**Kick-off: 400 W AC servo motor with timing pulley**

Builders of belt-driven robots and transfer machines want a compact axis motor that arrives with its pulley fitted. We will make 60,000 a year. It is a mid-range product: cost matters, but a motor that fails in the field costs us the customer.

**Ratings.** 400 W at 3,000 rpm, 5,000 rpm at most. 1.27 N m continuous, 3.8 N m peak. Shaft load 245 N radial at the shaft's end, with 98 N of thrust toward the motor. The machine holds its own axes when power is off.

**Machine side.**
- 60 mm square servo flange: four M5 bolts on a 70 mm circle, put in from behind; pilot 50 h7, 3 mm high.
- The machine plate is aluminium, about 250 mm square and 10 mm thick. The motor goes in with its pulley on, through the 50 mm hole.
- Shaft 14 h6, ending 30 mm from the mounting face, with a 5 mm DIN 6885 key, so that customers can fit other pulleys.
- L belt, 9.525 mm pitch, 25.4 mm wide, 14 teeth, its middle 26.5 mm before the mounting face. The driven pulley guides the belt sideways.

**Drive side.** Our 200 V class drive gives 3 A continuous and 10 A peak. It reads 2,000 lines and an index over three differential pairs at 5 V, and must know the rotor's position at power-on. A tug on either lead must not reach its electrical joints, and the earth core must be the last to part.

**Limits.** At most 140 mm behind the mounting face. Connections may stand out on one side only, to 80 mm overall without cables. At most 1.8 kg with the pulley. IP55, in 40 °C air without forced cooling.

We have presses, machining, winding, moulding and electronics assembly in house, and regular suppliers for castings, extrusions, forgings, powder metal, rubber, springs, gears, plating and cable sets.

## Design

## What the belt and the drive ask

The pulley's pitch diameter is 14 × 9.525 / π = 42.4 mm, so peak torque pulls the belt with 3.8 / 0.0212 = 179 N. The 245 N limit then leaves 33 N in the slack strand, and each strand may be set to 122 N at rest.

The bearing centres stand 77 mm apart, and the load acts 39.5 mm before the front one. The front bearing carries 245 × 116.5 / 77 = 371 N, the rear one 126 N.

The drive's 3 A and 10 A fix the winding, and still air makes its losses the main concern.

## Fitting it behind a 60 mm flange

Measured from the mounting face, the front bearing lies at 4 to 15 mm, the stator at 24.4 to 72, the rear bearing at 82.5 to 90.5, and the encoder behind that. The cover ends at 124.5 mm.

| Choice | Taken | Rejected, and why |
|---|---|---|
| Stator core | ring hinged at its yoke, unrolled for winding | Closed ring: finished coils stand 0.65 mm apart near the bore, so no nozzle passes. Turns would have to go. |
| Housing | one casting with the flange | Extruded tube and front plate: another spigot between front bearing and stator, with an air gap of only 0.45 mm, and another joint to seal. |
| Rotor's way in | from the front, with both bearings on | From the rear: the 35 mm front bearing can't pass the 29 mm stator bore. |
| Encoder disc | slid on the shaft and set on a gauge | Against a shaft shoulder: the lengths of shaft and housing would enter a gap of 0.4 mm. |

## Torque from 3 A

Twelve teeth carry one coil each, round an eight-pole rotor. Each coil has 54 turns of 0.53 mm wire. I estimate 0.47 N m per ampere hot, so rated torque takes 1.27 / 0.47 = 2.7 A, and the peak about 8.8 A with saturation. At 5,000 rpm the lines see 0.47 × 524 / √3 = 142 V, before the winding's own drop.

Unrolled, the teeth stand 13.8 mm apart. Full coils are 10.2 mm wide, which leaves the nozzle 3.6 mm.

Twelve slots and eight poles cog 24 times a turn, every 15°. Two rows of magnets offset by 7.5° cancel the main part of it. At 5,000 rpm a 4.1 g magnet pulls outward with about 14 N; its glue carries that, 0.07 MPa where structural glue bears several, and a glass wrap catches a magnet whose glue fails.

## Heat without a fan

Copper loss at rated current is 3 × 2.7² × 2.07 Ω = 45 W with the winding cold, and about 63 W at 120 °C. It leaves through the shrunk-in stator, the aluminium housing and the machine plate. I expect the winding near 120 °C, the housing a little over 100 °C and the air round the encoder near 90 °C. Tests must confirm all three.

A housing that hot burns a hand at a touch. The cover therefore bears a hot-surface sign on its end, above the label, and the motor's instructions, still to be written, must require the machine builder to fit a guard that lets the air through. The heat test must be run with such a guard in place.

The stator is 0.09 mm larger than its 54 mm seat. At 160 °C the housing opens by 54 × 23·10⁻⁶ × 140 = 0.17 mm, so the stator drops in.

## Shaft and bearings

A 6202 in front is fixed both ways by shoulders and retaining rings. Its 371 N and the washers' 144 N act like about 480 N, a sixteenth of its dynamic rating: some 24,000 hours at 3,000 rpm. A 6001 at the rear slides in its seat against three wave washers, whose nominal 144 N hold the rotor forward against the 98 N thrust. But narrow bearings, other tolerances and heat can open their room by 0.55 mm. That leaves about 83 N, and the encoder disc would shift. A shim, chosen by measuring, must be added before release.

The shaft's highest nominal stress is at the 13.6 mm relief before the rotor core: 126 N × 63.6 mm gives 32 MPa in bending. A notch factor of 3 makes that 96 MPa, against about 250 MPa for C45 in rotating bending.

The key carries 3.8 / 0.007 = 543 N. On 15 mm of straight flank standing 2 mm out of the shaft, that is 18 MPa.

## An encoder gap that ignores the motor's length

The glass disc runs in a 1.8 mm slot with 0.4 mm on each side. Its hub is set on a 1 mm feeler against the rear bracket, turned into phase with the winding and locked. What remains is an estimated 0.17 mm at worst from the pieces' own tolerances, and heat growth of 97 mm × 11·10⁻⁶ × 70 K = 0.07 mm.

Commutation tracks give the position at power-on. The board is to send them over the same three pairs before it switches to the counting signals.

## Pieces

| Pieces | Material | Process, and what it asks |
|---|---|---|
| Housing | A380 | die-cast between four slides, so its sides stay parallel; seats turned |
| Rear bracket, encoder cover | A380 | die-cast with draft; joints turned |
| Stator and rotor laminations | M270-35A, 0.35 mm | progressive dies; interlocks hold the packs |
| Slot liners, phase separators, label | PET | die-cut; liners creased hot |
| End insulators, encoder base, power hood, cable block | PBT-GF30 V0 | moulded in two-plate tools, so no undercuts |
| Shaft | C45 | turned, key seat milled, seats ground between centres |
| Encoder hub | 11SMnPb30 | turned; bore and disc seat in one holding |
| Pulley | sintered steel | pressed with teeth and keyway; hub tapped afterwards |
| Balance plates, earth lug | brass C260 | stamped |
| Pads, grommet | NBR | press-moulded |
| Connection and encoder boards | FR4 | etched, four layers |

Bearings, rings, seals, magnets, wire, glass tape, key, code disc, optical module, hot-surface sign, terminals and screws are bought.

## Leads and sealing

The power cable enters a hood on top. A rubber grommet seals it. Behind that, a rib in the hood and a cradle on the housing press 0.5 mm into the jacket from each side. The phase cores have at most 3 mm to spare, the earth core 11 mm, so earth parts last.

The encoder cable comes down through a rubber collar, which a screwed block squeezes into a cone.

A lip seal closes the shaft. The cover's O-ring has a 1 mm cord in 0.8 mm of room, a 20% squeeze. Sealant closes the joint between bracket and housing.

## Building and servicing it

1. Unroll the core, insulate, wind, roll shut, fit the connection board and varnish.
2. Shrink the stator into the housing, and solder the power cores while the bore is empty.
3. Build, wrap and balance the rotor, press on both bearings, and slide it in from the front.
4. Fit retaining ring, seal, wave washers, bracket and hood.
5. Fit the encoder base, gauge the disc, slide the read head sideways over it, phase the hub and lock it.
6. Fit cover, cable block, key and pulley.

Notches in the encoder board let a hex key reach the base screws, so the encoder comes off as one unit.

## Check against the brief

- **1.27 and 3.8 N m within 3 and 10 A:** 2.7 and 8.8 A by calculation; to be tested.
- **400 W at 3,000 rpm in 40 °C air:** to be tested on the plate; if too hot, the stator must grow into the spare 15 mm.
- **5,000 rpm on 200 V:** to be tested.
- **245 N radial, 98 N thrust:** radial met, 96 of about 250 MPa in the shaft; thrust missed at the worst tolerances, with 83 N, until the shim is in.
- **Flange, shaft and belt:** met: 70 mm bolt circle, pilot 50 h7, shaft 14 h6 to 30 mm, belt's middle at 26.5 mm. The 41.7 mm pulley passes the 50 mm hole, and its rim starts 2 mm beyond the plate.
- **Encoder signals:** the disc has 2,000 lines, an index and tracks for power-on; the board's circuit isn't in the model yet, and must be tested with the drive.
- **Length:** met, 124.7 of 140 mm with the label.
- **Height:** met, 72 of 80 mm, connections on one side.
- **Mass:** met, about 1.54 of 1.8 kg.
- **IP55:** to be tested.
- **Tug on the leads:** to be tested. The encoder lead relies on its rubber collar alone; if it slips, the block needs a clamp.
- **Cost:** not costed; prices at 60,000 a year are still to be asked.

Weak spots:
- Heat margins are thin. The optical module is rated to 100 °C, the cable jackets to 105 °C and polyester film to about 130 °C. Nitrile and bearing grease also age fast near 100 °C, and must give way to FKM and a high-temperature grease.
- The power lead leaves toward the flange and must be looped back.
- The pulley's set screws lie inside the machine plate, so the pulley can be changed only with the motor off.
- A new encoder must be phased again with current in the winding.

design.py (build123d, millimetres) builds the pieces and their assembly, and ends with product, the parts list, where each made piece names the folder of its shop programs. Its other words: bodies: what moves as one, the first standing still; joins: how the copies of a body hold; joints: a tree, each at 0 in the pose drawn; after: joints that move first; flexible: thin and springy; cables: drawn only; order: each copy with the way it comes from, and how far; show: about six seconds of the product at work; stands: false if it is held, hung or bolted down; mounted: what a wall, door or bench holds; along: threaded on before the wire is fixed; part_of: the larger machine; in_place: wound, tied or threaded where it sits; yearly: how many are made in a year; spec: the ratings, loads, sizes and flows of such a product; drives: what moves each axis; harnesses: wires and cables with their ends, holds and runs, cut to length; tolerances: datums, sizes and fits that matter, by piece. Part 1 of 2:

FILE: design.py
"""400 W AC servo motor, 60 mm frame, with an L-pitch timing pulley.

Pieces on the motor's axis are built along their own z, measured from the mounting face toward the encoder, with y up.
"""

from math import ceil, cos, radians, sin, sqrt, tan

from build123d import *


# Frame
FRAME = 60
HALF = FRAME / 2
FLAT_HALF = 19
CHANNEL_R = 5.5
CHANNEL_LEAN = 0.2
EDGE_R = 1.5
EAR_T = 6.5
EAR_R, EAR_EDGE_R = 4.5, 0.6
MOUNT_CIRCLE, MOUNT_HOLE = 70, 5.8  # 60 mm servo flange, for M5 bolts
PILOT_D, PILOT_H = 50, 3  # pilot 50 h7
HOUSING_END = 85
BAND_END = 90.5
BODY_END = 124.5
BAND_INSET, BAND_DRAFT, SEAM_CHAMFER = 0.2, 1, 0.5
LEAD_IN, RELIEF = 0.4, 0.2
CLEAR = {2: 2.4, 2.5: 2.9, 3: 3.4}  # ISO 273 medium

# Bearings and seal
FRONT_BORE, FRONT_RACE, FRONT_OD, FRONT_W = 15, 21.4, 35, 11  # 6202
REAR_BORE, REAR_RACE, REAR_OD, REAR_W = 12, 17.1, 28, 8  # 6001
FRONT_Z, REAR_Z = 4, 82.5
FRONT_SHOULDER = FRONT_Z + FRONT_W
FRONT_BOSS_D, FRONT_BOSS_END, FRONT_WALL_Z = 41, 16.4, 2
ROTOR_WAY_D = 30.5
BORE_RING_D, BORE_RING_T, BORE_GROOVE_W = 37, 1.5, 1.6  # DIN 472
SHAFT_RING_D, SHAFT_RING_T, SHAFT_GROOVE_W = 14.3, 1, 1.1  # DIN 471
RING_PLAY = 0.06  # lets each circlip snap in at the short limit of its seat
BORE_GROOVE_Z, SHAFT_GROOVE_Z = FRONT_Z - BORE_RING_T, FRONT_Z - SHAFT_RING_T - RING_PLAY  # the walls that the circlips bear on
BORE_SHOULDER = FRONT_SHOULDER + RING_PLAY
SEAL_W, SEAL_Z, SEAL_FIT = 5, -2.6, 0.25
# Three nested wave washers, 144 N together, hold the rotor forward on the bore circlip against the full rated thrust of 98 N
WAVE_ROOM, WAVE_WASHERS, WAVE_T, WAVE_PRESS = 2, 3, 0.3, 0.2

# Stator: a hinged core, which is unrolled for winding and rolled shut again
SHEET, SHEETS = 0.35, 136
STACK = SHEET * SHEETS
STACK_Z = 24.4
STACK_END = STACK_Z + STACK
INTERLOCK_D, INTERLOCK_H, STATOR_INTERLOCK_R = 1, 0.2, 17
SLOTS = 12
SLOT_HALF_ANGLE = 180 / SLOTS
STATOR_D, STATOR_BORE, SHRINK_FIT = 54, 29, 0.09
TOOTH_W, TOOTH_NECK, TOOTH_ROOT = 4, 15.1, 23.6
SLOT_OPENING, SLOT_R = 2, 0.3
HINGE_WEB, HINGE_EYE_W, HINGE_EYE_L = 0.4, 0.5, 1.1
SHEAR_W = 0.01  # the yoke's joints are sheared, and have no gap; drawn as hairlines
NOTCH_R, NOTCH_DEPTH = 1.5, 0.2
PEG_R, PEG_HOLE, PEG_D, PEG_H = 24.4, 1.4, 1.35, 1.4
# Film wraps each coil side: 2.4 of creepage to the iron at the stack's ends, 3 at the flaps, and a separator between the phases
LINER_T, LINER_R, LINER_PAST, LINER_FLAP, LINER_PLAY = 0.19, 0.2, 2.25, 3, 0.02
SEPARATOR_IN, SEPARATOR_W, SEPARATOR_PAST, SEPARATOR_R = 15.7, 8.5, 6, 1
INSULATOR_T, CROWN_R, INSULATOR_H, INSULATOR_OUT, INSULATOR_W = 2.3, 1, 6.5, 25.6, 11.2
GUARD_W, GUARD_H, BOARD_SEAT_W = 7, 5.2, 3.2
PIN_W, PIN_L, PIN_SEAT_D, PIN_DEPTH, PIN_OUT, PIN_HALF = 0.5, 5.5, 0.62, 2.4, 24.4, 2.8  # square pins: only their corners cut into the round seats
# Five close layers of 13, 13, 12, 10 and 6 turns, 0.60 over the enamel at most, build 2.7
TURNS, WIRE_D, COIL_BUILD, COIL_GAP = 54, 0.53, 2.9, 0.65
COIL_IN, COIL_OUT = TOOTH_NECK + LINER_T, TOOTH_ROOT - LINER_T
PHASE_OHMS, RATED_AMPS = 2.07, 2.7  # 0.47 N m an ampere with the magnets at 100 C
RING_BOARD_D, RING_BOARD_T, RING_BOARD_BORE = 51.8, 1.2, 30
RING_BOARD_Z = STACK_END + INSULATOR_H
PIN_HOLE, PHASE_HOLE = 1, 1.7
PHASE_ANGLES = {"U": 60, "V": 90, "W": 120}
TERMINAL_R, TERMINAL_D, TERMINAL_H, TERMINAL_SLOT, TERMINAL_WIRE_H = 20.6, 2.4, 4.2, 1.2, 3.2
TERMINAL_FACING = {"U": 140, "V": 90, "W": 40}  # each slot points to the housing's notch
MOUTH_D, SHOULDER_D = 54.8, 52.8
WIRE_NOTCH_W, WIRE_NOTCH_Z, WIRE_NOTCH_END = 9, 81.6, 87

# Rotor
SHAFT_D, SHAFT_TIP, SHAFT_STEP = 14, -30, -4  # 14 h6
STUB_Z, SHAFT_END = 96, 114
BEARING_FIT, PLATE_FIT, CORE_FIT, SLIP = 0.005, 0.04, 0.02, 0.006
COLLAR_D, PLATE_BORE, CORE_D = 19, 14, 22
STUB_D = 8  # plain, so that the code disc can be slid to its gap and turned into phase with the winding
END_THREAD, END_THREAD_L, END_DRILL_L = 4, 8, 10.5
CENTRE_D, END_CENTRE_D = 3, 5.5
KEY_W, KEY_L, KEY_SEAT, KEY_Z, KEYWAY_DEPTH = 5, 20, 3, -15.5, 2.3  # DIN 6885 A
POLES, SKEW, PACK = 8, 7.5, SHEETS // 2
MAGNET_T, MAGNET_EDGE, MAGNET_ARC, MAGNET_L = 2.8, 2, 42, 23.7
MAGNET_RIB_W, MAGNET_RIB_H, MAGNET_RIB_R = 0.53, 0.5, 0.18
ROTOR_INTERLOCK_R, ROD_R, ROD_HOLE = 9.8, 9, 1.5
GLUE = 0.03
ROTOR_D = 28.1
PLATE_D, PLATE_T, PLATE_HOLE, PLATE_CIRCLE = 27, 1.5, 2, 20.5

# Pulley: 14 teeth for an L belt, pitch 9.525, with the straight-sided grooves of ISO 5294
PULLEY_TEETH, PULLEY_D = 14, 41.7
PULLEY_FRONT, PULLEY_BACK = -41, -12
GROOVE_DEPTH, GROOVE_W, GROOVE_ANGLE = 2.67, 3.05, 20
GROOVE_ROOT_R, GROOVE_TIP_R = 1.1, 1.2
PULLEY_HUB_D, PULLEY_SCREW_Z = 28, -8
ROTOR_POSE = 4

# Rear bracket and cover
SCREW_CIRCLE = 60.5
COVER_SCREW_ANGLE = 60
BRACKET_SCREW_ANGLE, BRACKET_SINK_D, BRACKET_SINK = 30, 5.8, 3.2
SPIGOT_Z, SPIGOT_PLAY, SPIGOT_GAP_W = 82.5, 0.03, 17
RIM_BORE, REAR_BOSS_D = 48, 33.5
WEB_Z, DECK_Z, RIB_W, RIB_H = 91.2, 94.2, 6.4, 2
DECK_PILOT_D, DECK_PILOT_H, DECK_HOLE = 21, 3.5, 13
COVER_BORE, COVER_BORE_L = 54, 4
O_RING_BORE, O_RING_CORD, O_GROOVE_D, O_GROOVE_W, O_GROOVE_Z = 52, 1, 52.4, 1.4, 91.5
COVER_DRAFT, COVER_WALL, COVER_EDGE_R = 0.7, 2, 0.8
COVER_SEAT_Z, COVER_RECESS_R = 115.5, 3.7
COVER_RIB_W, COVER_RIB_Y, COVER_RIB_Z = 5, 23, 95.3
LABEL_W, LABEL_H, LABEL_T, LABEL_R, LABEL_DROP = 21.5, 18.5, 0.15, 1, 10.7
SIGN_SIDE, SIGN_R, SIGN_RISE = 25, 1, 2  # hot-surface sign, above the label

# Encoder
BASE_T, SHROUD_D, SHROUD_WALL = 2, 35.2, 1.6
GAUGE_T, GAUGE_W, GAUGE_ANGLE = 1, 4.5, 342  # a feeler between the bracket's pilot and the hub sets the disc midway in the module's slot
BASE_SCREW_R, BASE_SCREW_ANGLES, BASE_LUG_D = 21.2, (50, 180, 315), 7
POST_R, POST_ANGLES, POST_D, POST_HOLE, POST_CORE_H = 19.2, (10, 135, 222), 5.2, 1.75, 4.8
MODULE_W, MODULE_H, MODULE_IN, MODULE_OUT = 14, 10, DECK_PILOT_D / 2, 22  # the module stops on the turned pilot
MODULE_SLOT, MODULE_PIN_R, MODULE_PITCH, MODULE_PINS, MODULE_HOLE, MODULE_PLAY = 1.8, 18, 2.54, 4, 1, 0.1
DISC_D, DISC_BORE, DISC_T, DISC_Z, DISC_PLAY = 30, 14, 1, 100.7, 0.02
HUB_D, HUB_FLANGE_D, HUB_Z, HUB_SCREW_Z = DISC_BORE - DISC_PLAY, 19, DECK_Z + DECK_PILOT_H + GAUGE_T, 111
HUB_POSE = 90  # the key's way to the set screw lies clear of the socket
BOARD_Z = DECK_Z + BASE_T + MODULE_H
BOARD_D, BOARD_T, BOARD_BORE, BOARD_TOP, BOARD_HOLE = 46, 1.6, 16, 20, 2.7
SOCKET_Y, KEY_NOTCH, BOARD_SLOT, MODULE_TRAVEL = 15.9, 4, 4.2, 4.9

# Cable blocks, built upright on their own base
PAD_T, PAD_SQUEEZE, PAD_RIM = 1.5, 0.3, 0.6
FOOT_H, HOOD_FOOT_D, BLOCK_FOOT_D, FOOT_PLAY = PAD_T - PAD_SQUEEZE, 4.4, 4.8, 0.2
LIP_X, LIP_T, LIP_GAP, LIP_H = 83, 1, 7, 2.8
HOOD_FRONT, HOOD_BACK, HOOD_W = 70.5, 89.8, 19
HOOD_EAVE, HOOD_H, HOOD_WALL = 7.6, 10.8, 1.4
ROOF_FRONT, ROOF_BACK, ROOF_W = 72.5, 86, 12
HOOD_SCREW_X, HOOD_SCREW_Y, HOOD_SEAT, HOOD_RECESS_R = 87.4, 6.9, 4.8, 2.7
POWER_D = 6
POWER_Y, POWER_Z = 3, 3.9  # the lead enters beside the earth screw
GROMMET_W, GROMMET_FLANGE_W, GROMMET_L, CABLE_GRIP = 7.8, 9.8, 3, 0.2
# Cable clamp: two screws beside the lead draw the hood's front down, and with it a rib that presses the jacket into a cradle on the housing
CLAMP_SCREW_X, CLAMP_SCREW_PITCH, CLAMP_BOSS_D, CLAMP_BOSS_H, CLAMP_EAR_T = 67.9, 11.2, 5, 3.1, 4
CLAMP_X, CLAMP_BITE, CLAMP_R, CLAMP_RIB_T, CLAMP_RIB_Z = 75.2, 0.5, 3.5, 1.1, 5.8
CRADLE_W, CRADLE_T, CRADLE_H, JACKET_END = 8, 2, 4, 78
EARTH_X, EARTH_Y, EARTH_BOSS_D, EARTH_BOSS_H = 78.3, -4.8, 6.2, 1.4
LUG_T, LUG_D, LUG_HOLE, LUG_TAB_W, LUG_REACH, LUG_H, LUG_EYE, LUG_EYE_Z = 0.5, 5.8, 3.2, 3.4, 4.4, 6, 1.3, 4.3
BLOCK_X, BLOCK_L, BLOCK_W, BLOCK_APEX, BLOCK_H = 98, 13.6, 19.4, 11.8, 8
BLOCK_SCREW_Y, BLOCK_SEAT, BLOCK_RECESS, BLOCK_SEAM = 8.3, 4.2, 6.6, 0.6
SIGNAL_D, SIGNAL_HOLE = 6.8, 7.2
BUSH_HOLE, BUSH_L = 8.5, 2.2
CONE_D, CONE_TIP_D, CONE_H = 10, 8.2, 3.8
WASHER_T, HOOD_WASHER_T, EARTH_WASHER_T, COVER_WASHER_T = 0.5, 0.3, 0.4, 0.8

UP = (Align.CENTER, Align.CENTER, Align.MIN)
DOWN = (Align.CENTER, Align.CENTER, Align.MAX)


def polar(r, angle):
    return r * cos(radians(angle)), r * sin(radians(angle))


def turned(point, angle):
    c, s = polar(1, angle)
    return point[0] * c - point[1] * s, point[0] * s + point[1] * c


def four(circle, angle):
    return [polar(circle / 2, angle + 90 * k) for k in range(4)]


MOUNT_HOLES = four(MOUNT_CIRCLE, 45)
COVER_SCREWS = four(SCREW_CIRCLE, COVER_SCREW_ANGLE)
BRACKET_SCREWS = four(SCREW_CIRCLE, BRACKET_SCREW_ANGLE)
BASE_SCREWS = [polar(BASE_SCREW_R, a) for a in BASE_SCREW_ANGLES]
POSTS = [polar(POST_R, a) for a in POST_ANGLES]
MODULE_PIN_PLACES = [((k - (MODULE_PINS - 1) / 2) * MODULE_PITCH, row * MODULE_PITCH / 2 - MODULE_PIN_R) for k in range(MODULE_PINS) for row in (1, -1)]
TOOTH_ANGLES = [360 / SLOTS * k for k in range(SLOTS)]
SLOT_ANGLES = [a + SLOT_HALF_ANGLE for a in TOOTH_ANGLES]
PEGS = [polar(PEG_R, a) for a in TOOTH_ANGLES]
STATOR_INTERLOCKS = [polar(STATOR_INTERLOCK_R, a) for a in TOOTH_ANGLES]
TOOTH_PINS = [(PIN_OUT, -PIN_HALF), (PIN_OUT, PIN_HALF)]
PIN_PLACES = [turned(pin, a) for a in TOOTH_ANGLES for pin in TOOTH_PINS]
TERMINALS = {phase: polar(TERMINAL_R, a) for phase, a in PHASE_ANGLES.items()}
ROTOR_INTERLOCKS = four(2 * ROTOR_INTERLOCK_R, 360 / POLES)
ROD_HOLES = [polar(ROD_R, a - SKEW / 2) for a in (0, 180)]
CLAMP_SCREWS = [(CLAMP_SCREW_X, POWER_Y + side * CLAMP_SCREW_PITCH / 2) for side in (1, -1)]
MAGNET_PLACES = [(STACK_Z + row * (STACK - MAGNET_L), 360 / POLES * k + row * SKEW) for row in (0, 1) for k in range(POLES)]


def section(points):
    """A half section of (r, z) points, to be revolved about z."""
    with BuildSketch(Plane.XZ, mode=Mode.PRIVATE) as half:
        with BuildLine():
            Polyline(*points, close=True)
        make_face()
    return half.sketch


def frame_outline(z, inset=0):
    """The square body with its four bolt channels, whose walls lean for the die's slides."""
    side, edge, corner = HALF - inset, FLAT_HALF - inset - CHANNEL_LEAN, FLAT_HALF - inset + CHANNEL_LEAN
    with BuildSketch(Plane.XY.offset(z), mode=Mode.PRIVATE) as outline:
        Polygon(*[turned(p, 90 * k) for k in range(4) for p in ((side, edge), (corner, corner), (edge, side))], align=None)
        fillet([v for v in outline.vertices() if max(abs(v.X), abs(v.Y)) > side - 0.01], EDGE_R)
        fillet([v for v in outline.vertices() if abs(abs(v.X) - abs(v.Y)) < 0.01], CHANNEL_R + inset)
    return outline.sketch


def tapped(d, core, thread_l, drill_l):
    """A blind tapped hole from z = 0 downward, ending in the drill's point."""
    point = core / 2 / tan(radians(70))
    with BuildPart(mode=Mode.PRIVATE) as hole:
        revolve(section([(0, 0), (d / 2, 0), (d / 2, -thread_l), (core / 2, -thread_l), (core / 2, -drill_l), (0, -drill_l - point)]), Axis.Z)
    return hole.part


def on_top(along, across, above=0):
    """A place on the top flat of a frame piece, with its z pointing up."""
    return Location((across, HALF + above, along), (-90, 0, 0))


# ---------------------------------------------------------------- frame

BRACKET_THREAD_L, BRACKET_DRILL_L = 7, 8.5
HOOD_THREAD_L, HOOD_DRILL_L = 4.3, 5.1
POCKET_D, POCKET_DRAFT = 49.6, 2
BEARING_BORE = [(FRONT_OD / 2 + LEAD_IN, -PILOT_H), (FRONT_OD / 2, -PILOT_H + LEAD_IN), (FRONT_OD / 2, BORE_SHOULDER),
                (ROTOR_WAY_D / 2, BORE_SHOULDER), (ROTOR_WAY_D / 2, FRONT_BOSS_END)]
STATOR_SEAT = [(MOUTH_D / 2 + LEAD_IN, HOUSING_END), (MOUTH_D / 2, HOUSING_END - LEAD_IN), (MOUTH_D / 2, STACK_END + 2),
               (STATOR_D / 2, STACK_END + 1), (STATOR_D / 2, STACK_Z), (SHOULDER_D / 2, STACK_Z), (SHOULDER_D / 2, FRONT_BOSS_END)]


def winding_pocket():
    """The cast room round the front bearing's boss that takes the coil ends."""
    lean = tan(radians(POCKET_DRAFT))
    with BuildSketch(Plane.XZ, mode=Mode.PRIVATE) as room:
        Polygon((0, FRONT_BOSS_END), (FRONT_BOSS_D / 2, FRONT_BOSS_END),
                (FRONT_BOSS_D / 2 + lean * (FRONT_BOSS_END - FRONT_WALL_Z), FRONT_WALL_Z),
                (POCKET_D / 2 - lean * (FRONT_BOSS_END - FRONT_WALL_Z), FRONT_WALL_Z), (POCKET_D / 2, FRONT_BOSS_END), (0, STACK_Z), align=None)
        fillet([v for v in room.vertices() if 0 < v.X < POCKET_D / 2 - 0.1], 1)
    return room.sketch


def cable_cradle():
    """The lower jaw of the cable clamp"""
    with BuildPart(mode=Mode.PRIVATE) as cradle:
        with BuildSketch():
            Rectangle(CRADLE_W, CRADLE_T)
        extrude(amount=CRADLE_H, taper=3)
        with Locations((0, 0, FOOT_H + POWER_Z - POWER_D / 2 + CLAMP_BITE + CLAMP_R)):
            Cylinder(CLAMP_R, CRADLE_T, rotation=(90, 0, 0), mode=Mode.SUBTRACT)
    return cradle.part


def housing_skin(stock=0):
    """Flange and body as cast, with stock on both ends."""
    with BuildPart(mode=Mode.PRIVATE) as skin:
        with BuildSketch(Plane.XY.offset(-stock)):
            RectangleRounded(FRAME, FRAME, EAR_R)
        extrude(amount=EAR_T + stock)
        fillet(skin.faces().sort_by(Axis.Z)[-1].edges(), EAR_EDGE_R)
        extrude(frame_outline(EAR_T - EAR_EDGE_R), HOUSING_END + stock - EAR_T + EAR_EDGE_R)
        chamfer(skin.faces().sort_by(Axis.Z)[-1].edges(), SEAM_CHAMFER + stock)
        revolve(winding_pocket(), Axis.Z, mode=Mode.SUBTRACT)
        # Cradle, and bosses for the clamp screws and the earth screw
        add(on_top(CLAMP_X, POWER_Y) * cable_cradle())
        with Locations(*[on_top(*screw) for screw in CLAMP_SCREWS]):
            Cone(CLAMP_BOSS_D / 2 + 0.15, CLAMP_BOSS_D / 2 - 0.05, CLAMP_BOSS_H, align=UP)
        with Locations(on_top(EARTH_X, EARTH_Y)):
            Cone(EARTH_BOSS_D / 2 + 0.1, EARTH_BOSS_D / 2, EARTH_BOSS_H, align=UP)
    return skin.part


def make_housing():
    with BuildPart() as housing:
        add(housing_skin())
        Cylinder(PILOT_D / 2, PILOT_H, align=DOWN)
        chamfer(housing.edges().sort_by(Axis.Z)[0], LEAD_IN)
        revolve(section([(0, -PILOT_H), *BEARING_BORE, (0, FRONT_BOSS_END)]), Axis.Z, mode=Mode.SUBTRACT)
        revolve(section([(0, HOUSING_END), *STATOR_SEAT, (0, FRONT_BOSS_END)]), Axis.Z, mode=Mode.SUBTRACT)
        with Locations((0, 0, STACK_Z)):
            Cylinder(STATOR_D / 2 + RELIEF, BORE_GROOVE_W, align=UP, mode=Mode.SUBTRACT)
        with Locations((0, 0, BORE_GROOVE_Z)):
            Cylinder(BORE_RING_D / 2, BORE_GROOVE_W, align=UP, mode=Mode.SUBTRACT)
        with Locations(*MOUNT_HOLES):
            Cylinder(MOUNT_HOLE / 2, EAR_T, align=UP, mode=Mode.SUBTRACT)
        with Locations(*[(x, y, HOUSING_END) for x, y in BRACKET_SCREWS]):
            add(tapped(3, 2.5, BRACKET_THREAD_L, BRACKET_DRILL_L), mode=Mode.SUBTRACT)
        # Way for the phase cores, and threads for the earth screw and the clamp screws
        with Locations(on_top(HOUSING_END, 0)):
            Box(WIRE_NOTCH_W, 2 * (HOUSING_END - WIRE_NOTCH_Z), 12, mode=Mode.SUBTRACT)
        with Locations(on_top(EARTH_X, EARTH_Y, EARTH_BOSS_H)):
            Cylinder(1.5, 6, align=DOWN, mode=Mode.SUBTRACT)
        with Locations(*[on_top(*screw, CLAMP_BOSS_H) for screw in CLAMP_SCREWS]):
            add(tapped(2, 1.6, HOOD_THREAD_L, HOOD_DRILL_L), mode=Mode.SUBTRACT)
    return housing.part


SPIGOT_D, DECK_D = MOUTH_D - SPIGOT_PLAY, COVER_BORE - 2 * SPIGOT_PLAY
REAR_FLOOR = REAR_Z + REAR_W + WAVE_ROOM
FRONT_SPIGOT = [(SPIGOT_D / 2 - LEAD_IN, SPIGOT_Z), (SPIGOT_D / 2, SPIGOT_Z + LEAD_IN), (SPIGOT_D / 2, HOUSING_END)]
DECK = [(DECK_PILOT_D / 2 - LEAD_IN, DECK_Z + DECK_PILOT_H), (DECK_PILOT_D / 2, DECK_Z + DECK_PILOT_H - LEAD_IN), (DECK_PILOT_D / 2, DECK_Z),
        (DECK_D / 2 - LEAD_IN, DECK_Z), (DECK_D / 2, DECK_Z - LEAD_IN), (DECK_D / 2, BAND_END)]
REAR_SEAT = [(REAR_OD / 2 + LEAD_IN, SPIGOT_Z), (REAR_OD / 2, SPIGOT_Z + LEAD_IN), (REAR_OD / 2, REAR_FLOOR),
             (DECK_HOLE / 2, REAR_FLOOR), (DECK_HOLE / 2, DECK_Z + DECK_PILOT_H)]


def bracket_room():
    """The cast room between the bracket's rim and its bearing boss, with the way for the phase cores."""
    start = SPIGOT_Z - 1
    lean = (WEB_Z - start) * tan(radians(3))
    with BuildPart(mode=Mode.PRIVATE) as room:
        revolve(section([(REAR_BOSS_D / 2, start), (RIM_BORE / 2, start), (RIM_BORE / 2 - lean, WEB_Z), (REAR_BOSS_D / 2 + lean, WEB_Z)]), Axis.Z)
        # Three ribs, which take the encoder's screws
        with BuildSketch(Plane.XY.offset(WEB_Z)):
            with Locations(*[Location(p, a) for p, a in zip(BASE_SCREWS, BASE_SCREW_ANGLES)]):
                Rectangle(RIM_BORE / 4, RIB_W)
        extrude(amount=-RIB_H, taper=10, mode=Mode.SUBTRACT)
        fillet(room.edges().filter_by_position(Axis.Z, WEB_Z - RIB_H - 0.1, WEB_Z), 0.8)
        with BuildSketch(Plane.XY.offset(start)):
            with Locations((0, RIM_BORE / 2 + 1)):
                Rectangle(SPIGOT_GAP_W, 9)
        extrude(amount=HOUSING_END - start, taper=5)
        # The notch narrows, and leaves the pad a land inside the hood's feet
        with BuildSketch(Plane.XZ.offset(-HALF)):
            side = [(WIRE_NOTCH_W / 2 + HOUSING_END - z, z) for z in (start, WIRE_NOTCH_END)]
            Polygon(*side, *[(-x, z) for x, z in side[::-1]], align=None)
        extrude(amount=9)
    return room.part


def band(stock=0):
    """The bracket's rim, with stock on both joint faces."""
    with BuildPart(mode=Mode.PRIVATE) as rim:
        extrude(frame_outline(HOUSING_END - stock, BAND_INSET), BAND_END - HOUSING_END + 2 * stock, taper=BAND_DRAFT)
        Hole(RIM_BORE / 2 + 1, 2 * BODY_END)
    return rim.part


def make_rear_bracket():
    with BuildPart() as bracket:
        add(band())
        revolve(section([*FRONT_SPIGOT, *DECK[::-1], *REAR_SEAT[::-1]]), Axis.Z)
        add(bracket_room(), mode=Mode.SUBTRACT)
        with BuildSketch(Plane.XY.offset(O_GROOVE_Z)):
            Circle(COVER_BORE / 2)
            Circle(O_GROOVE_D / 2, mode=Mode.SUBTRACT)
        extrude(amount=O_GROOVE_W, mode=Mode.SUBTRACT)
        with Locations(*[(x, y, BAND_END) for x, y in BRACKET_SCREWS]):
            CounterBoreHole(CLEAR[3] / 2, BRACKET_SINK_D / 2, BRACKET_SINK)
        with Locations(*[(x, y, DECK_Z) for x, y in COVER_SCREWS + BASE_SCREWS]):
            Hole(1.5)
        with Locations(on_top(HOOD_SCREW_X, HOOD_SCREW_Y), on_top(HOOD_SCREW_X, -HOOD_SCREW_Y)):
            add(tapped(2, 1.6, HOOD_THREAD_L, HOOD_DRILL_L), mode=Mode.SUBTRACT)
    return bracket.part


COVER_ROOM_D, COVER_ROOM_DRAFT = 53.2, 1.5
BLOCK_THREAD_L, BLOCK_DRILL_L = 4.7, 5.5
COVER_MOUTH = [(COVER_BORE / 2 + LEAD_IN, BAND_END), (COVER_BORE / 2, BAND_END + 2 * LEAD_IN), (COVER_BORE / 2, BAND_END + COVER_BORE_L)]


def cover_room(stock):
    rim, floor = BAND_END - stock, BODY_END - COVER_WALL
    lean = tan(radians(COVER_ROOM_DRAFT))
    with BuildPart(mode=Mode.PRIVATE) as room:
        revolve(section([(0, rim), (COVER_ROOM_D / 2 + lean * stock, rim), (COVER_ROOM_D / 2 - lean * (floor - BAND_END), floor), (0, floor)]), Axis.Z)
        # The wall steps in behind each screw recess
        with BuildSketch(Plane.XY.offset(floor)):
            with Locations(*COVER_SCREWS):
                Circle(COVER_RECESS_R + COVER_WALL + 0.4)
        extrude(amount=COVER_SEAT_Z - BODY_END, taper=3, mode=Mode.SUBTRACT)
        fillet(room.faces().sort_by(Axis.Z)[-1].edges(), 1)
        # Two ribs keep the cable block's threads blind
        with BuildSketch(Plane.XY.offset(COVER_RIB_Z)):
            with Locations((BLOCK_SCREW_Y, COVER_RIB_Y), (-BLOCK_SCREW_Y, COVER_RIB_Y)):
                RectangleRounded(COVER_RIB_W, HALF - COVER_RIB_Y, 0.5, align=(Align.CENTER, Align.MIN))
        extrude(amount=floor - COVER_RIB_Z, taper=-COVER_ROOM_DRAFT, mode=Mode.SUBTRACT)
    return room.part


def cover_casting(stock=0):
    """The cover as cast, with stock on its rim."""
    rim = BAND_END - stock
    with BuildPart(mode=Mode.PRIVATE) as cup:
        extrude(frame_outline(rim, BAND_INSET), BODY_END - rim, taper=COVER_DRAFT)
        x, y = COVER_SCREWS[0]
        with BuildSketch(Plane.XY.offset(COVER_SEAT_Z)):
            with PolarLocations(0, 4), Locations((x - COVER_RECESS_R, y - COVER_RECESS_R)):
                RectangleRounded(16, 16, COVER_RECESS_R, align=Align.MIN)
        extrude(amount=BODY_END - COVER_SEAT_Z, taper=-1.5, mode=Mode.SUBTRACT)
        fillet(cup.faces().sort_by(Axis.Z)[-1].edges(), COVER_EDGE_R)
        add(cover_room(stock), mode=Mode.SUBTRACT)
    return cup.part


def make_encoder_cover():
    with BuildPart() as cover:
        add(cover_casting())
        revolve(section([(0, BAND_END), *COVER_MOUTH, (0, BAND_END + COVER_BORE_L)]), Axis.Z, mode=Mode.SUBTRACT)
        with Locations(*[(x, y, BAND_END) for x, y in COVER_SCREWS]):
            Cylinder(CLEAR[3] / 2, COVER_SEAT_Z - BAND_END, align=UP, mode=Mode.SUBTRACT)
        with Locations(on_top(BLOCK_X, 0)):
            Cylinder(BUSH_HOLE / 2, 6, align=DOWN, mode=Mode.SUBTRACT)
        with Locations(on_top(BLOCK_X, BLOCK_SCREW_Y), on_top(BLOCK_X, -BLOCK_SCREW_Y)):
            add(tapped(2.5, 2.05, BLOCK_THREAD_L, BLOCK_DRILL_L), mode=Mode.SUBTRACT)
    return cover.part


def make_label():
    with BuildPart() as label:
        with BuildSketch():
            RectangleRounded(LABEL_W, LABEL_H, LABEL_R)
        extrude(amount=LABEL_T)
    return label.part


def make_hot_surface_sign():
    with BuildPart() as sign:
        with BuildSketch() as triangle:
            Polygon((-SIGN_SIDE / 2, 0), (SIGN_SIDE / 2, 0), (0, SIGN_SIDE * sqrt(3) / 2), align=None)
            fillet(triangle.vertices(), SIGN_R)
        extrude(amount=LABEL_T)
    return sign.part


# ---------------------------------------------------------------- stator

def beside_slot(u, gap):
    """The point at u along a tooth that lies on +x, so far from the middle plane of the slot beside it."""
    return u, u * tan(radians(SLOT_HALF_ANGLE)) - gap / cos(radians(SLOT_HALF_ANGLE))


# One side of a slot that lies along +x, from inside the bore to the root of the tooth
SLOT_SIDE = [(STATOR_BORE / 2 - 1, -SLOT_OPENING / 2),
             *[turned(p, -SLOT_HALF_ANGLE) for p in (beside_slot(TOOTH_NECK, SLOT_OPENING / 2), (TOOTH_NECK, TOOTH_W / 2), (TOOTH_ROOT, TOOTH_W / 2))]]
SLOT_APEX = TOOTH_ROOT / cos(radians(SLOT_HALF_ANGLE))
SLOT_OUTLINE = [*SLOT_SIDE, (SLOT_APEX, 0), *[(x, -y) for x, y in SLOT_SIDE[::-1]]]
NOTCH_AT = STATOR_D / 2 - NOTCH_DEPTH + NOTCH_R
HINGE_EYE_AT = STATOR_D / 2 - NOTCH_DEPTH - HINGE_WEB - HINGE_EYE_W / 2


def interlocked(outline, places):
    """A sheet with half-sheared pegs, which the die presses into the pits of the next sheet."""
    with BuildPart() as sheet:
        extrude(outline, SHEET)
        with Locations(*places):
            Cylinder(INTERLOCK_D / 2, SHEET + INTERLOCK_H, align=UP)
            Cylinder(INTERLOCK_D / 2, INTERLOCK_H, align=UP, mode=Mode.SUBTRACT)
    return sheet.part


def make_stator_lamination():
    with BuildSketch() as slot:
        Polygon(*SLOT_OUTLINE, align=None)
        fillet([v for v in slot.vertices() if abs(v.Y) > SLOT_OPENING / 2 + 0.1], SLOT_R)
    with BuildSketch() as outline:
        Circle((STATOR_D + SHRINK_FIT) / 2)
        Circle(STATOR_BORE / 2, mode=Mode.SUBTRACT)
        with Locations(*PEGS):
            Circle(PEG_HOLE / 2, mode=Mode.SUBTRACT)
        # Behind each slot the yoke is sheared up to an eye; the web between eye and notch is the hinge
        with PolarLocations(0, SLOTS, SLOT_HALF_ANGLE):
            add(slot.sketch, mode=Mode.SUBTRACT)
            Rectangle(HINGE_EYE_AT, SHEAR_W, align=(Align.MIN, Align.CENTER), mode=Mode.SUBTRACT)
        with PolarLocations(HINGE_EYE_AT, SLOTS, SLOT_HALF_ANGLE):
            SlotOverall(HINGE_EYE_L, HINGE_EYE_W, rotation=90, mode=Mode.SUBTRACT)
        with PolarLocations(NOTCH_AT, SLOTS, SLOT_HALF_ANGLE):
            Circle(NOTCH_R, mode=Mode.SUBTRACT)
        # The first joint has no web: here the core opens
        with PolarLocations(HINGE_EYE_AT, 1, SLOT_HALF_ANGLE):
            Rectangle(NOTCH_R, HINGE_EYE_W, align=(Align.MIN, Align.CENTER), mode=Mode.SUBTRACT)
    return interlocked(outline.sketch, STATOR_INTERLOCKS)


def liner_line(depth):
    """The liner's corners, so far in from its outside: flap, back of the shoe, flank of the tooth, yoke, flap."""
    gap = LINER_T / 2 + LINER_PLAY
    neck, root, flank = TOOTH_NECK + depth, TOOTH_ROOT - depth, TOOTH_W / 2 + depth
    tips = [Vector(beside_slot(u, gap)) + Vector(turned((way * LINER_FLAP, -depth), SLOT_HALF_ANGLE)) for u, way in ((TOOTH_NECK, 1), (TOOTH_ROOT, -1))]
    return [Vector(p) for p in (tips[0], beside_slot(neck, gap + depth), (neck, flank), (root, flank), beside_slot(root, gap + depth), tips[1])]


def make_slot_liner():
    """One for each flank of a tooth; its flaps stand open for winding and close over the coil."""
    outer, inner = liner_line(0), liner_line(LINER_T)
    with BuildPart() as liner:
        with BuildSketch():
            with BuildLine():
                FilletPolyline(*outer, radius=LINER_R + LINER_T)
                FilletPolyline(*inner, radius=LINER_R)
                Line(outer[0], inner[0])
                Line(outer[-1], inner[-1])
            make_face()
        extrude(amount=STACK / 2 + LINER_PAST, both=True)
    return liner.part


def make_phase_separator():
    with BuildPart() as separator:
        with BuildSketch():
            RectangleRounded(SEPARATOR_W, STACK + 2 * SEPARATOR_PAST, SEPARATOR_R)
        extrude(amount=LINER_T)
    return separator.part


def make_end_insulator():
    """The winding former on each end of a tooth."""
    bore, start = STATOR_BORE / 2, (Align.MIN, Align.CENTER)
    back = [(INSULATOR_OUT - 1, INSULATOR_W / 2), (INSULATOR_OUT, PIN_HALF + 1)]
    back += [(u, -v) for u, v in back[::-1]]
    with BuildPart() as insulator:
        # The foot goes on from the iron, and backs the liners' ends
        with BuildSketch():
            Polygon((TOOTH_ROOT, -INSULATOR_W / 2), *back[::-1], (TOOTH_ROOT, INSULATOR_W / 2), align=None)
            with Locations((bore, 0)):
                Rectangle(TOOTH_NECK - bore, TOOTH_W + 2, align=start)
                Rectangle(TOOTH_ROOT - bore, TOOTH_W, align=start)
        extrude(amount=INSULATOR_T)
        # The crown is flush with the liners, and rounded for the first layer of wire
        with BuildSketch(Plane.YZ.offset(TOOTH_NECK)), Locations((0, INSULATOR_T)):
            SlotOverall(TOOTH_W + 2 * LINER_T, 2 * CROWN_R)
            Rectangle(GUARD_W, CROWN_R, align=(Align.CENTER, Align.MAX), mode=Mode.SUBTRACT)
        extrude(amount=TOOTH_ROOT - TOOTH_NECK)
        # Guards keep the coil's end out of the bore and off the housing
        with BuildSketch(Plane.XY.offset(INSULATOR_T)):
            Polygon((COIL_OUT, -INSULATOR_W / 2), *back[::-1], (COIL_OUT, INSULATOR_W / 2), align=None)
            with Locations((bore, 0)):
                Rectangle(COIL_IN - bore, GUARD_W, align=start)
        extrude(amount=GUARD_H - INSULATOR_T, taper=0.5)
        # A seat holds the connection board above the wire's wraps on the two pins
        with BuildSketch(Plane.XY.offset(GUARD_H)), Locations((COIL_OUT + 0.1, 0)):
            Rectangle(INSULATOR_OUT - COIL_OUT - 0.2, BOARD_SEAT_W, align=start)
        extrude(amount=INSULATOR_H - GUARD_H, taper=2)
        with Locations((0, 0, GUARD_H)), Locations(*TOOTH_PINS):
            Cylinder(PIN_SEAT_D / 2, PIN_DEPTH, align=DOWN, mode=Mode.SUBTRACT)
        with Locations(PEGS[0]):
            Cone(PEG_D / 2 - 0.1, PEG_D / 2, PEG_H, align=DOWN)
        with Locations(STATOR_INTERLOCKS[0]):
            Cone(INTERLOCK_D, INTERLOCK_D - 0.1, INSULATOR_T / 2, align=UP, mode=Mode.SUBTRACT)
    return insulator.part


def make_coil():
    w, l = TOOTH_W + 2 * LINER_T, STACK + 2 * (INSULATOR_T + CROWN_R)
    first_build = beside_slot(COIL_IN, COIL_GAP / 2)[1] - w / 2
    full = COIL_IN + (COIL_BUILD - first_build) / tan(radians(SLOT_HALF_ANGLE))
    middle = Plane.YZ.shift_origin((0, 0, STACK / 2))
    with BuildPart() as coil:
        for u, build in ((COIL_IN, first_build), (full, COIL_BUILD), (COIL_OUT, COIL_BUILD)):
            with BuildSketch(middle.offset(u)):
                RectangleRounded(w + 2 * build, l + 2 * build, CROWN_R + build)
        loft(ruled=True)
        with BuildSketch(middle):
            RectangleRounded(w, l, CROWN_R)
        extrude(amount=TOOTH_ROOT, mode=Mode.SUBTRACT)
        chamfer(coil.faces().filter_by(Plane.YZ).edges(), LINER_R / 2 + 0.02)
        with Locations((0, 0, STACK + GUARD_H)), Locations(*TOOTH_PINS):
            Cylinder(PIN_W / sqrt(2) + WIRE_D, 2 * WIRE_D, align=UP)
            with Locations(Location((0, 0, WIRE_D), (0, -90, 0))):
                Cylinder(WIRE_D / 2, PIN_OUT - COIL_OUT + WIRE_D, align=UP)
            Box(PIN_W + GLUE, PIN_W + GLUE, 2 * WIRE_D, align=UP, mode=Mode.SUBTRACT)
    return coil.part


def make_coil_pin():
    with BuildPart() as pin:
        Box(PIN_W, PIN_W, PIN_L, align=UP)
        chamfer(pin.edges().filter_by(Plane.XY), PIN_W / 4)
    return pin.part


def make_phase_terminal():
    with BuildPart() as terminal:
        Cylinder(TERMINAL_D / 2, TERMINAL_H, align=UP)
        Cylinder(PHASE_HOLE / 2 - 0.05, RING_BOARD_T, align=DOWN)
        with Locations((0, 0, TERMINAL_WIRE_H - TERMINAL_SLOT / 2)):
            Box(2 * TERMINAL_D, TERMINAL_SLOT, TERMINAL_H, align=UP, mode=Mode.SUBTRACT)
    return terminal.part


def connection_board_outline():
    with BuildSketch(mode=Mode.PRIVATE) as outline:
        Circle(RING_BOARD_D / 2)
        Circle(RING_BOARD_BORE / 2, mode=Mode.SUBTRACT)
    return outline.sketch


def make_connection_board():
    with BuildPart() as board:
        extrude(connection_board_outline(), RING_BOARD_T)
        with Locations(*PIN_PLACES):
            Hole(PIN_HOLE / 2)
        with Locations(*TERMINALS.values()):
            Hole(PHASE_HOLE / 2)
    return board.part


# ---------------------------------------------------------------- rotor

OUTPUT_D, FRONT_JOURNAL, CORE_SEAT = SHAFT_D - SLIP, FRONT_BORE + BEARING_FIT, PLATE_BORE + PLATE_FIT
CORE_BORE = CORE_SEAT - CORE_FIT
REAR_JOURNAL, HUB_SEAT = REAR_BORE + BEARING_FIT, STUB_D - SLIP
COLLAR_END = STACK_Z - PLATE_T
# Each step of the shaft from its end inward: diameter, where it starts, where its shoulder stands
FRONT_STEPS = [(OUTPUT_D, SHAFT_TIP, SHAFT_STEP), (FRONT_JOURNAL, SHAFT_STEP, FRONT_SHOULDER), (COLLAR_D, FRONT_SHOULDER, COLLAR_END)]
REAR_STEPS = [(HUB_SEAT, SHAFT_END, STUB_Z), (REAR_JOURNAL, STUB_Z, REAR_Z), (CORE_SEAT, REAR_Z, COLLAR_END)]
SHAFT_CHAMFER = 0.3
# The circlip's groove and a grinding relief at each shoulder: diameter, front edge
SHAFT_GROOVES = [(SHAFT_RING_D, SHAFT_GROOVE_Z), *[(round(d) - 2 * RELIEF, end - SHAFT_GROOVE_W) for d, _, end in FRONT_STEPS[:-1]],
                 *[(round(d) - 2 * RELIEF, end) for d, _, end in REAR_STEPS]]


def stepped(steps, stock=0):
    """The outline of a row of shaft steps, each with its lead-in."""
    points = []
    for d, start, end in steps:
        way = 1 if end > start else -1
        points += [(d / 2 - SHAFT_CHAMFER, start), (d / 2 + stock, start + 2 * way * (SHAFT_CHAMFER + stock)), (d / 2 + stock, end)]
    return points


def make_shaft():
    with BuildPart() as shaft:
        front_centre = [(0, SHAFT_TIP + END_CENTRE_D / 2 / tan(radians(30))), (END_CENTRE_D / 2, SHAFT_TIP)]
        rear_centre = [(CENTRE_D / 2, SHAFT_END), (0, SHAFT_END - CENTRE_D / 2 / tan(radians(30)))]
        revolve(section([*front_centre, *stepped(FRONT_STEPS), *stepped(REAR_STEPS)[::-1], *rear_centre]), Axis.Z)
        for d, z in SHAFT_GROOVES:
            with BuildSketch(Plane.XY.offset(z)):
                Circle(COLLAR_D / 2 + 1)
                Circle(d / 2, mode=Mode.SUBTRACT)
        extrude(amount=SHAFT_GROOVE_W, mode=Mode.SUBTRACT)
        with BuildSketch(Plane.XZ.offset(KEY_SEAT - SHAFT_D / 2)):
            with Locations((0, KEY_Z)):
                SlotOverall(KEY_L, KEY_W, rotation=90)
        extrude(amount=-KEY_W, mode=Mode.SUBTRACT)
        with Locations(Location((0, 0, SHAFT_TIP), (180, 0, 0))):
            add(tapped(END_THREAD, 3.3, END_THREAD_L, END_DRILL_L), mode=Mode.SUBTRACT)
    return shaft.part


def make_ring(bore, outside, height):
    with BuildPart() as ring:
        with BuildSketch():
            Circle(outside / 2)
            Circle(bore / 2, mode=Mode.SUBTRACT)
        extrude(amount=height)
    return ring.part


def make_rotor_lamination():
    """Ribs clock the magnets. The rod holes lie half the skew off a pole: two packs back to back on the press tool's rods give the skew."""
    with BuildSketch() as outline:
        Circle(CORE_D / 2)
        with PolarLocations(CORE_D / 2, POLES, 180 / POLES):
            RectangleRounded(2 * MAGNET_RIB_H, MAGNET_RIB_W, MAGNET_RIB_R)
        Circle(CORE_BORE / 2, mode=Mode.SUBTRACT)
        with Locations(*ROD_HOLES):
            Circle(ROD_HOLE / 2, mode=Mode.SUBTRACT)
    return interlocked(outline.sketch, ROTOR_INTERLOCKS)


def make_balance_plate():
    with BuildPart() as plate:
        Cylinder(PLATE_D / 2, PLATE_T, align=UP)
        Hole(PLATE_BORE / 2)
        with PolarLocations(PLATE_CIRCLE / 2, POLES):
            Hole(PLATE_HOLE / 2)
    return plate.part


def make_magnet():
    seat, half = CORE_D / 2 + GLUE, MAGNET_ARC / 2
    with BuildPart() as magnet:
        with BuildSketch():
            with BuildLine():
                crown = ThreePointArc(polar(seat + MAGNET_EDGE, -half), (seat + MAGNET_T, 0), polar(seat + MAGNET_EDGE, half))
                foot = ThreePointArc(polar(seat, half), (seat, 0), polar(seat, -half))
                Line(crown @ 1, foot @ 0)
                Line(foot @ 1, crown @ 0)
            make_face()
        extrude(amount=MAGNET_L)
    return magnet.part


def make_rotor_wrap():
    return make_ring(CORE_D + 2 * (GLUE + MAGNET_T), ROTOR_D, STACK)


def make_key():
    with BuildPart() as key:
        with BuildSketch(Plane.XZ):
            SlotOverall(KEY_L, KEY_W, rotation=90)
        extrude(amount=-KEY_W)
    return key.part


def pulley_teeth():
    root, rise = PULLEY_D / 2 - GROOVE_DEPTH, GROOVE_DEPTH + 0.5
    mouth = GROOVE_W / 2 + rise * tan(radians(GROOVE_ANGLE))
    with BuildSketch(Plane.XY.offset(PULLEY_FRONT), mode=Mode.PRIVATE) as teeth:
        Circle(PULLEY_D / 2)
        with PolarLocations(root, PULLEY_TEETH, 90):
            Polygon((0, -GROOVE_W / 2), (rise, -mouth), (rise, mouth), (0, GROOVE_W / 2), align=None, mode=Mode.SUBTRACT)
        fillet([v for v in teeth.vertices() if Vector(v).length < root + 0.5], GROOVE_ROOT_R)
        fillet([v for v in teeth.vertices() if Vector(v).length > PULLEY_D / 2 - 0.01 and abs(v.Y) > 0.01], GROOVE_TIP_R)
    return teeth.sketch


def keyed_bore(d):
    with BuildSketch(Plane.XY.offset(PULLEY_FRONT), mode=Mode.PRIVATE) as bore:
        Circle(d / 2)
        RectangleRounded(KEY_W + 0.03, SHAFT_D / 2 + KEYWAY_DEPTH, 0.25, align=(Align.CENTER, Align.MIN))
    return bore.sketch


def make_pulley():
    with BuildPart() as pulley:
        extrude(pulley_teeth(), PULLEY_BACK - PULLEY_FRONT)
        with Locations((0, 0, PULLEY_BACK)):
            Cylinder(PULLEY_HUB_D / 2, SHAFT_STEP - PULLEY_BACK, align=UP)
        extrude(keyed_bore(SHAFT_D), SHAFT_STEP - PULLEY_FRONT, mode=Mode.SUBTRACT)  # 14 H7, keyway DIN 6885
        with Locations((0, 0, SHAFT_STEP)):
            Cone(SHAFT_D / 2 - SHAFT_CHAMFER, SHAFT_D / 2 + SHAFT_CHAMFER, 2 * SHAFT_CHAMFER, align=DOWN, mode=Mode.SUBTRACT)
        with Locations(Location((0, 0, PULLEY_SCREW_Z), (-90, 0, 0)), Location((0, 0, PULLEY_SCREW_Z), (0, 90, 0))):
            Cylinder(2, PULLEY_HUB_D, align=UP, mode=Mode.SUBTRACT)
    return pulley.part


# ---------------------------------------------------------------- encoder

def module_cheek():
    with BuildPart(mode=Mode.PRIVATE) as cheek:
        Box(SHROUD_WALL, MODULE_OUT - MODULE_IN - 1, 3, align=UP)
        chamfer(cheek.faces().sort_by(Axis.Z)[-1].edges().filter_by(Axis.Y), LEAD_IN)
    return cheek.part


def make_encoder_base():
    top, outer, inner = BASE_T + MODULE_H, SHROUD_D / 2, SHROUD_D / 2 - SHROUD_WALL
    pocket = MODULE_W + MODULE_PLAY
    with BuildPart() as base:
        # Dust shroud round the disc, open for the optical module and the feeler gauge
        revolve(section([(inner, BASE_T), (outer, BASE_T), (outer - 0.15, top - 0.5), (inner + 0.15, top - 0.5)]), Axis.Z)
        with BuildSketch(Plane.XY.offset(BASE_T)):
            with Locations((0, -outer)):
                Rectangle(pocket + SHROUD_WALL, 12)
            with PolarLocations(outer, 1, GAUGE_ANGLE):
                Rectangle(4 * SHROUD_WALL, GAUGE_W)
        extrude(amount=MODULE_H, taper=-1, mode=Mode.SUBTRACT)
        with BuildSketch():
            Circle(outer)
            with Locations(*[Location(polar(BASE_SCREW_R - 3, a), a) for a in BASE_SCREW_ANGLES]):
                SlotCenterToCenter(6, BASE_LUG_D)
            with Locations(*POSTS):
                Circle(POST_D / 2 + 0.4)
            RectangleRounded(pocket + 2 * SHROUD_WALL + 1, MODULE_OUT + 0.5, 1, align=(Align.CENTER, Align.MAX))
            Circle(DECK_PILOT_D / 2 + 0.05, mode=Mode.SUBTRACT)
            with Locations(*BASE_SCREWS):
                Circle(CLEAR[3] / 2, mode=Mode.SUBTRACT)
        extrude(amount=BASE_T)
        Cone(DECK_PILOT_D / 2 + LEAD_IN, DECK_PILOT_D / 2, LEAD_IN, align=UP, mode=Mode.SUBTRACT)
        # Cheeks that guide the module
        with Locations(*[(side * (pocket + SHROUD_WALL) / 2, -(MODULE_OUT + MODULE_IN) / 2, BASE_T) for side in (1, -1)]):
            add(module_cheek())
        with Locations(*[(x, y, top) for x, y in POSTS]):
            Cone(POST_D / 2 + 0.15, POST_D / 2, MODULE_H, align=DOWN)
            Cone(POST_HOLE / 2 - 0.06, POST_HOLE / 2, top - POST_CORE_H, align=DOWN, mode=Mode.SUBTRACT)
        with Locations(*POSTS):
            Cone(1.4, 1.25, POST_CORE_H, align=UP, mode=Mode.SUBTRACT)
    return base.part


HUB_OUTLINE = [(HUB_D / 2 - LEAD_IN, SHAFT_END), (HUB_D / 2, SHAFT_END - LEAD_IN), (HUB_D / 2, DISC_Z), (HUB_FLANGE_D / 2, DISC_Z), (HUB_FLANGE_D / 2, HUB_Z)]


def make_encoder_hub():
    with BuildPart() as hub:
        revolve(section([(STUB_D / 2, SHAFT_END), *HUB_OUTLINE, (STUB_D / 2, HUB_Z)]), Axis.Z)
        chamfer(hub.edges().filter_by(GeomType.CIRCLE).group_by(SortBy.RADIUS)[0], SHAFT_CHAMFER)
        with Locations(Location((0, 0, HUB_SCREW_Z), (-90, 0, 0))):
            Cylinder(1.5, HUB_D, align=UP, mode=Mode.SUBTRACT)
    return hub.part


def make_code_disc():
    return make_ring(DISC_BORE, DISC_D, DISC_T)


def make_optical_module():
    with BuildPart() as module:
        with Locations((0, -MODULE_IN, BOARD_Z)):
            Box(MODULE_W, MODULE_OUT - MODULE_IN, MODULE_H, align=(Align.CENTER, Align.MAX, Align.MAX))
        with Locations((0, 0, DISC_Z + DISC_T / 2)):
            Box(MODULE_W, DISC_D + 1.5, MODULE_SLOT, mode=Mode.SUBTRACT)
        with Locations((0, 0, BOARD_Z)), Locations(*MODULE_PIN_PLACES):
            Cylinder(0.35, BOARD_T + 1, align=UP)
    return module.part


def encoder_board_outline():
    with BuildSketch(mode=Mode.PRIVATE) as outline:
        Circle(BOARD_D / 2)
        # The bore is a slot, so that the board with its module soldered on slides sideways over the disc
        with Locations((0, BOARD_SLOT / 2)):
            SlotCenterToCenter(BOARD_SLOT, BOARD_BORE, rotation=90, mode=Mode.SUBTRACT)
        with Locations((0, BOARD_TOP)):
            Rectangle(BOARD_D, BOARD_D, align=(Align.CENTER, Align.MIN), mode=Mode.SUBTRACT)
        # A hex key reaches the base's screws, so that the encoder comes off as one unit
        with Locations(*[Location(polar(BASE_SCREW_R + KEY_NOTCH / 2, a), a) for a in BASE_SCREW_ANGLES]):
            SlotCenterToCenter(KEY_NOTCH, KEY_NOTCH, mode=Mode.SUBTRACT)
    return outline.sketch


def make_encoder_board():
    with BuildPart() as board:
        extrude(encoder_board_outline(), BOARD_T)
        with Locations(*POSTS):
            Hole(BOARD_HOLE / 2)
        with Locations(*MODULE_PIN_PLACES):
            Hole(MODULE_HOLE / 2)
    return board.part


# ---------------------------------------------------------------- cable blocks

HOOD_X, HOOD_L = (HOOD_FRONT + HOOD_BACK) / 2, HOOD_BACK - HOOD_FRONT

HOOD_SCREWS = [(HOOD_SCREW_X - HOOD_X, side * HOOD_SCREW_Y) for side in (1, -1)]
HOOD_EARS = [(x - HOOD_X, y) for x, y in CLAMP_SCREWS]
CLAMP_EAR_Z = CLAMP_BOSS_H - FOOT_H
CLAMP_SEAT = CLAMP_EAR_Z + CLAMP_EAR_T
GROMMET_PLANE = Plane.YZ.offset(-HOOD_L / 2).shift_origin((-HOOD_L / 2, POWER_Y, 0))
BLOCK_SCREWS = [(0, side * BLOCK_SCREW_Y) for side in (1, -1)]


def band_drop(x):
    """How far the bracket's rim lies below the housing's flat."""
    return BAND_INSET + (x - HOUSING_END) * tan(radians(BAND_DRAFT))


def hood_body(wall):
    """The chamfered hood, or with a wall the room inside it."""
    eave, lean = HOOD_EAVE - 0.4 * wall, 2 * HOOD_EAVE * tan(radians(1))
    with BuildPart(mode=Mode.PRIVATE) as body:
        with BuildSketch():
            Rectangle(HOOD_L - 2 * wall, HOOD_W - 2 * wall)
        with BuildSketch(Plane.XY.offset(eave)):
            Rectangle(HOOD_L - 2 * wall - lean, HOOD_W - 2 * wall - lean)
        with BuildSketch(Plane.XY.offset(HOOD_H - wall)), Locations(((ROOF_FRONT + ROOF_BACK) / 2 - HOOD_X, 0)):
            Rectangle(ROOF_BACK - ROOF_FRONT - wall, ROOF_W - wall)
        loft(ruled=True)
    return body.part


def hood_corners(z, r):
    """The two rear corners, rounded about their screws."""
    with BuildSketch(Plane.XY.offset(z), mode=Mode.PRIVATE) as corners:
        with Locations(*[(x + r, y + r * y / abs(y)) for x, y in HOOD_SCREWS]):
            RectangleRounded(4 * r, 4 * r, r)
    return corners.sketch


def grommet_arch(plane, width):
    with BuildSketch(plane, mode=Mode.PRIVATE) as arch:
        with BuildLine():
            top = ThreePointArc((width / 2, POWER_Z), (0, POWER_Z + width / 2), (-width / 2, POWER_Z))
            Polyline(top @ 1, (-width / 2 - 0.25, 0), (width / 2 + 0.25, 0), top @ 0)
        make_face()
    return arch.sketch


def clamp_rib():
    """The upper jaw of the cable clamp, from wall to wall"""
    with BuildPart(mode=Mode.PRIVATE) as rib:
        with BuildSketch(Plane.XY.offset(CLAMP_RIB_Z)), Locations((CLAMP_X - HOOD_X, 0)):
            Rectangle(CLAMP_RIB_T, HOOD_W)
        extrude(amount=HOOD_H - CLAMP_RIB_Z, taper=-1)
        with Locations((CLAMP_X - HOOD_X, POWER_Y, POWER_Z + POWER_D / 2 - CLAMP_BITE - CLAMP_R)):
            Cylinder(CLAMP_R, 2 * CLAMP_RIB_T, rotation=(0, 90, 0), mode=Mode.SUBTRACT)
    return rib.part


def hood_room():
    with BuildPart(mode=Mode.PRIVATE) as room:
        add(hood_body(HOOD_WALL))
        extrude(hood_corners(0, HOOD_RECESS_R + 1.1), HOOD_H, taper=-1, mode=Mode.SUBTRACT)
        # Arch that squeezes the grommet
        extrude(grommet_arch(GROMMET_PLANE, GROMMET_W - CABLE_GRIP), GROMMET_L)
        add(clamp_rib(), mode=Mode.SUBTRACT)
    return room.part


def make_power_hood():
    with BuildPart() as hood:
        add(hood_body(0))
        extrude(hood_corners(HOOD_SEAT, HOOD_RECESS_R), HOOD_H, taper=-1, mode=Mode.SUBTRACT)
        # Ears for the clamp screws seat on the housing's bosses, which set the squeeze of jacket, grommet and pad
        with BuildSketch(Plane.XY.offset(CLAMP_EAR_Z)), Locations(*HOOD_EARS), Locations((CLAMP_BOSS_D / 2, 0)):
            SlotCenterToCenter(CLAMP_BOSS_D, CLAMP_BOSS_D)
        extrude(amount=CLAMP_EAR_T, taper=1)
        with Locations((0, 0, CLAMP_EAR_Z)), Locations(*HOOD_EARS):
            Cone(CLEAR[2] / 2, CLEAR[2] / 2 + 0.05, CLAMP_EAR_T, align=UP, mode=Mode.SUBTRACT)
        add(hood_room(), mode=Mode.SUBTRACT)
        # Feet stand on the bracket's drafted rim and set the pad's squeeze
        sole = FOOT_H + band_drop(HOOD_SCREW_X)
        with Locations(*[Location((x, y, -sole), (0, BAND_DRAFT, 0)) for x, y in HOOD_SCREWS]):
            Cone(HOOD_FOOT_D / 2 - 0.1, HOOD_FOOT_D / 2, sole + 0.2, align=UP)
        with Locations(*HOOD_SCREWS):
            Cone(CLEAR[2] / 2, CLEAR[2] / 2 + 0.05, HOOD_SEAT, align=UP, mode=Mode.SUBTRACT)
            Cylinder(CLEAR[2] / 2, 2 * sole, align=DOWN, mode=Mode.SUBTRACT)
    return hood.part


def make_power_grommet():
    with BuildPart() as grommet:
        extrude(grommet_arch(Plane.XY, GROMMET_W), GROMMET_L)
        with BuildSketch(Plane.XY.offset(GROMMET_L)):
            Rectangle(GROMMET_FLANGE_W, HOOD_EAVE - 0.7, align=(Align.CENTER, Align.MIN))
        extrude(amount=HOOD_WALL + 0.1 - GROMMET_L)
        with Locations((0, POWER_Z)):
            Hole((POWER_D - CABLE_GRIP) / 2)
    return grommet.part


def make_power_pad():
    with BuildPart() as pad:
        with BuildSketch(mode=Mode.PRIVATE) as window:
            with Locations((GROMMET_L - HOOD_L / 2, 0)):
                RectangleRounded(WIRE_NOTCH_END - HOOD_FRONT - GROMMET_L, HOOD_W - 2 * HOOD_WALL, 1, align=(Align.MIN, Align.CENTER))
            with Locations((LIP_X - HOOD_X, 0)), GridLocations(0, LIP_GAP + HOOD_W, 1, 2):
                Rectangle(HOOD_L, HOOD_W, align=(Align.MIN, Align.CENTER), mode=Mode.SUBTRACT)
        with BuildSketch():
            RectangleRounded(HOOD_L + 2 * PAD_RIM, HOOD_W + 2 * PAD_RIM, PAD_RIM)
            add(window.sketch, mode=Mode.SUBTRACT)
            with Locations(*HOOD_SCREWS):
                Circle((HOOD_FOOT_D + FOOT_PLAY) / 2, mode=Mode.SUBTRACT)
            with Locations(*HOOD_EARS):
                Circle(CLAMP_BOSS_D / 2 + FOOT_PLAY, mode=Mode.SUBTRACT)
        extrude(amount=PAD_T, both=True)
        # The underside fills the seam and follows the step down to the bracket
        seam = HOUSING_END - HOOD_X
        with BuildSketch(Plane.XZ):
            Polygon((-HOOD_L, 0), (seam - SEAM_CHAMFER, 0), (seam, -SEAM_CHAMFER), (seam, -BAND_INSET),
                    (HOOD_L, -band_drop(HOOD_X + HOOD_L)), (HOOD_L, PAD_T), (-HOOD_L, PAD_T), align=None)
        extrude(amount=HOOD_W, both=True, mode=Mode.INTERSECT)
        # Two lips line the notch's flanks, round which the outer cores bend
        with Locations((LIP_X - HOOD_X, 0)), GridLocations(0, LIP_GAP + LIP_T, 1, 2):
            Box(HOUSING_END - LIP_X, LIP_T, LIP_H, align=(Align.MIN, Align.CENTER, Align.MAX))
    return pad.part


def block_outline():
    x, y = BLOCK_L / 2, BLOCK_W / 2
    with BuildSketch(mode=Mode.PRIVATE) as outline:
        Polygon((x, -y), (x, y), (0, BLOCK_APEX), (-x, y), (-x, -y), (0, -BLOCK_APEX), align=None)
        fillet([v for v in outline.vertices() if abs(v.X) > 1], 1.5)
    return outline.sketch
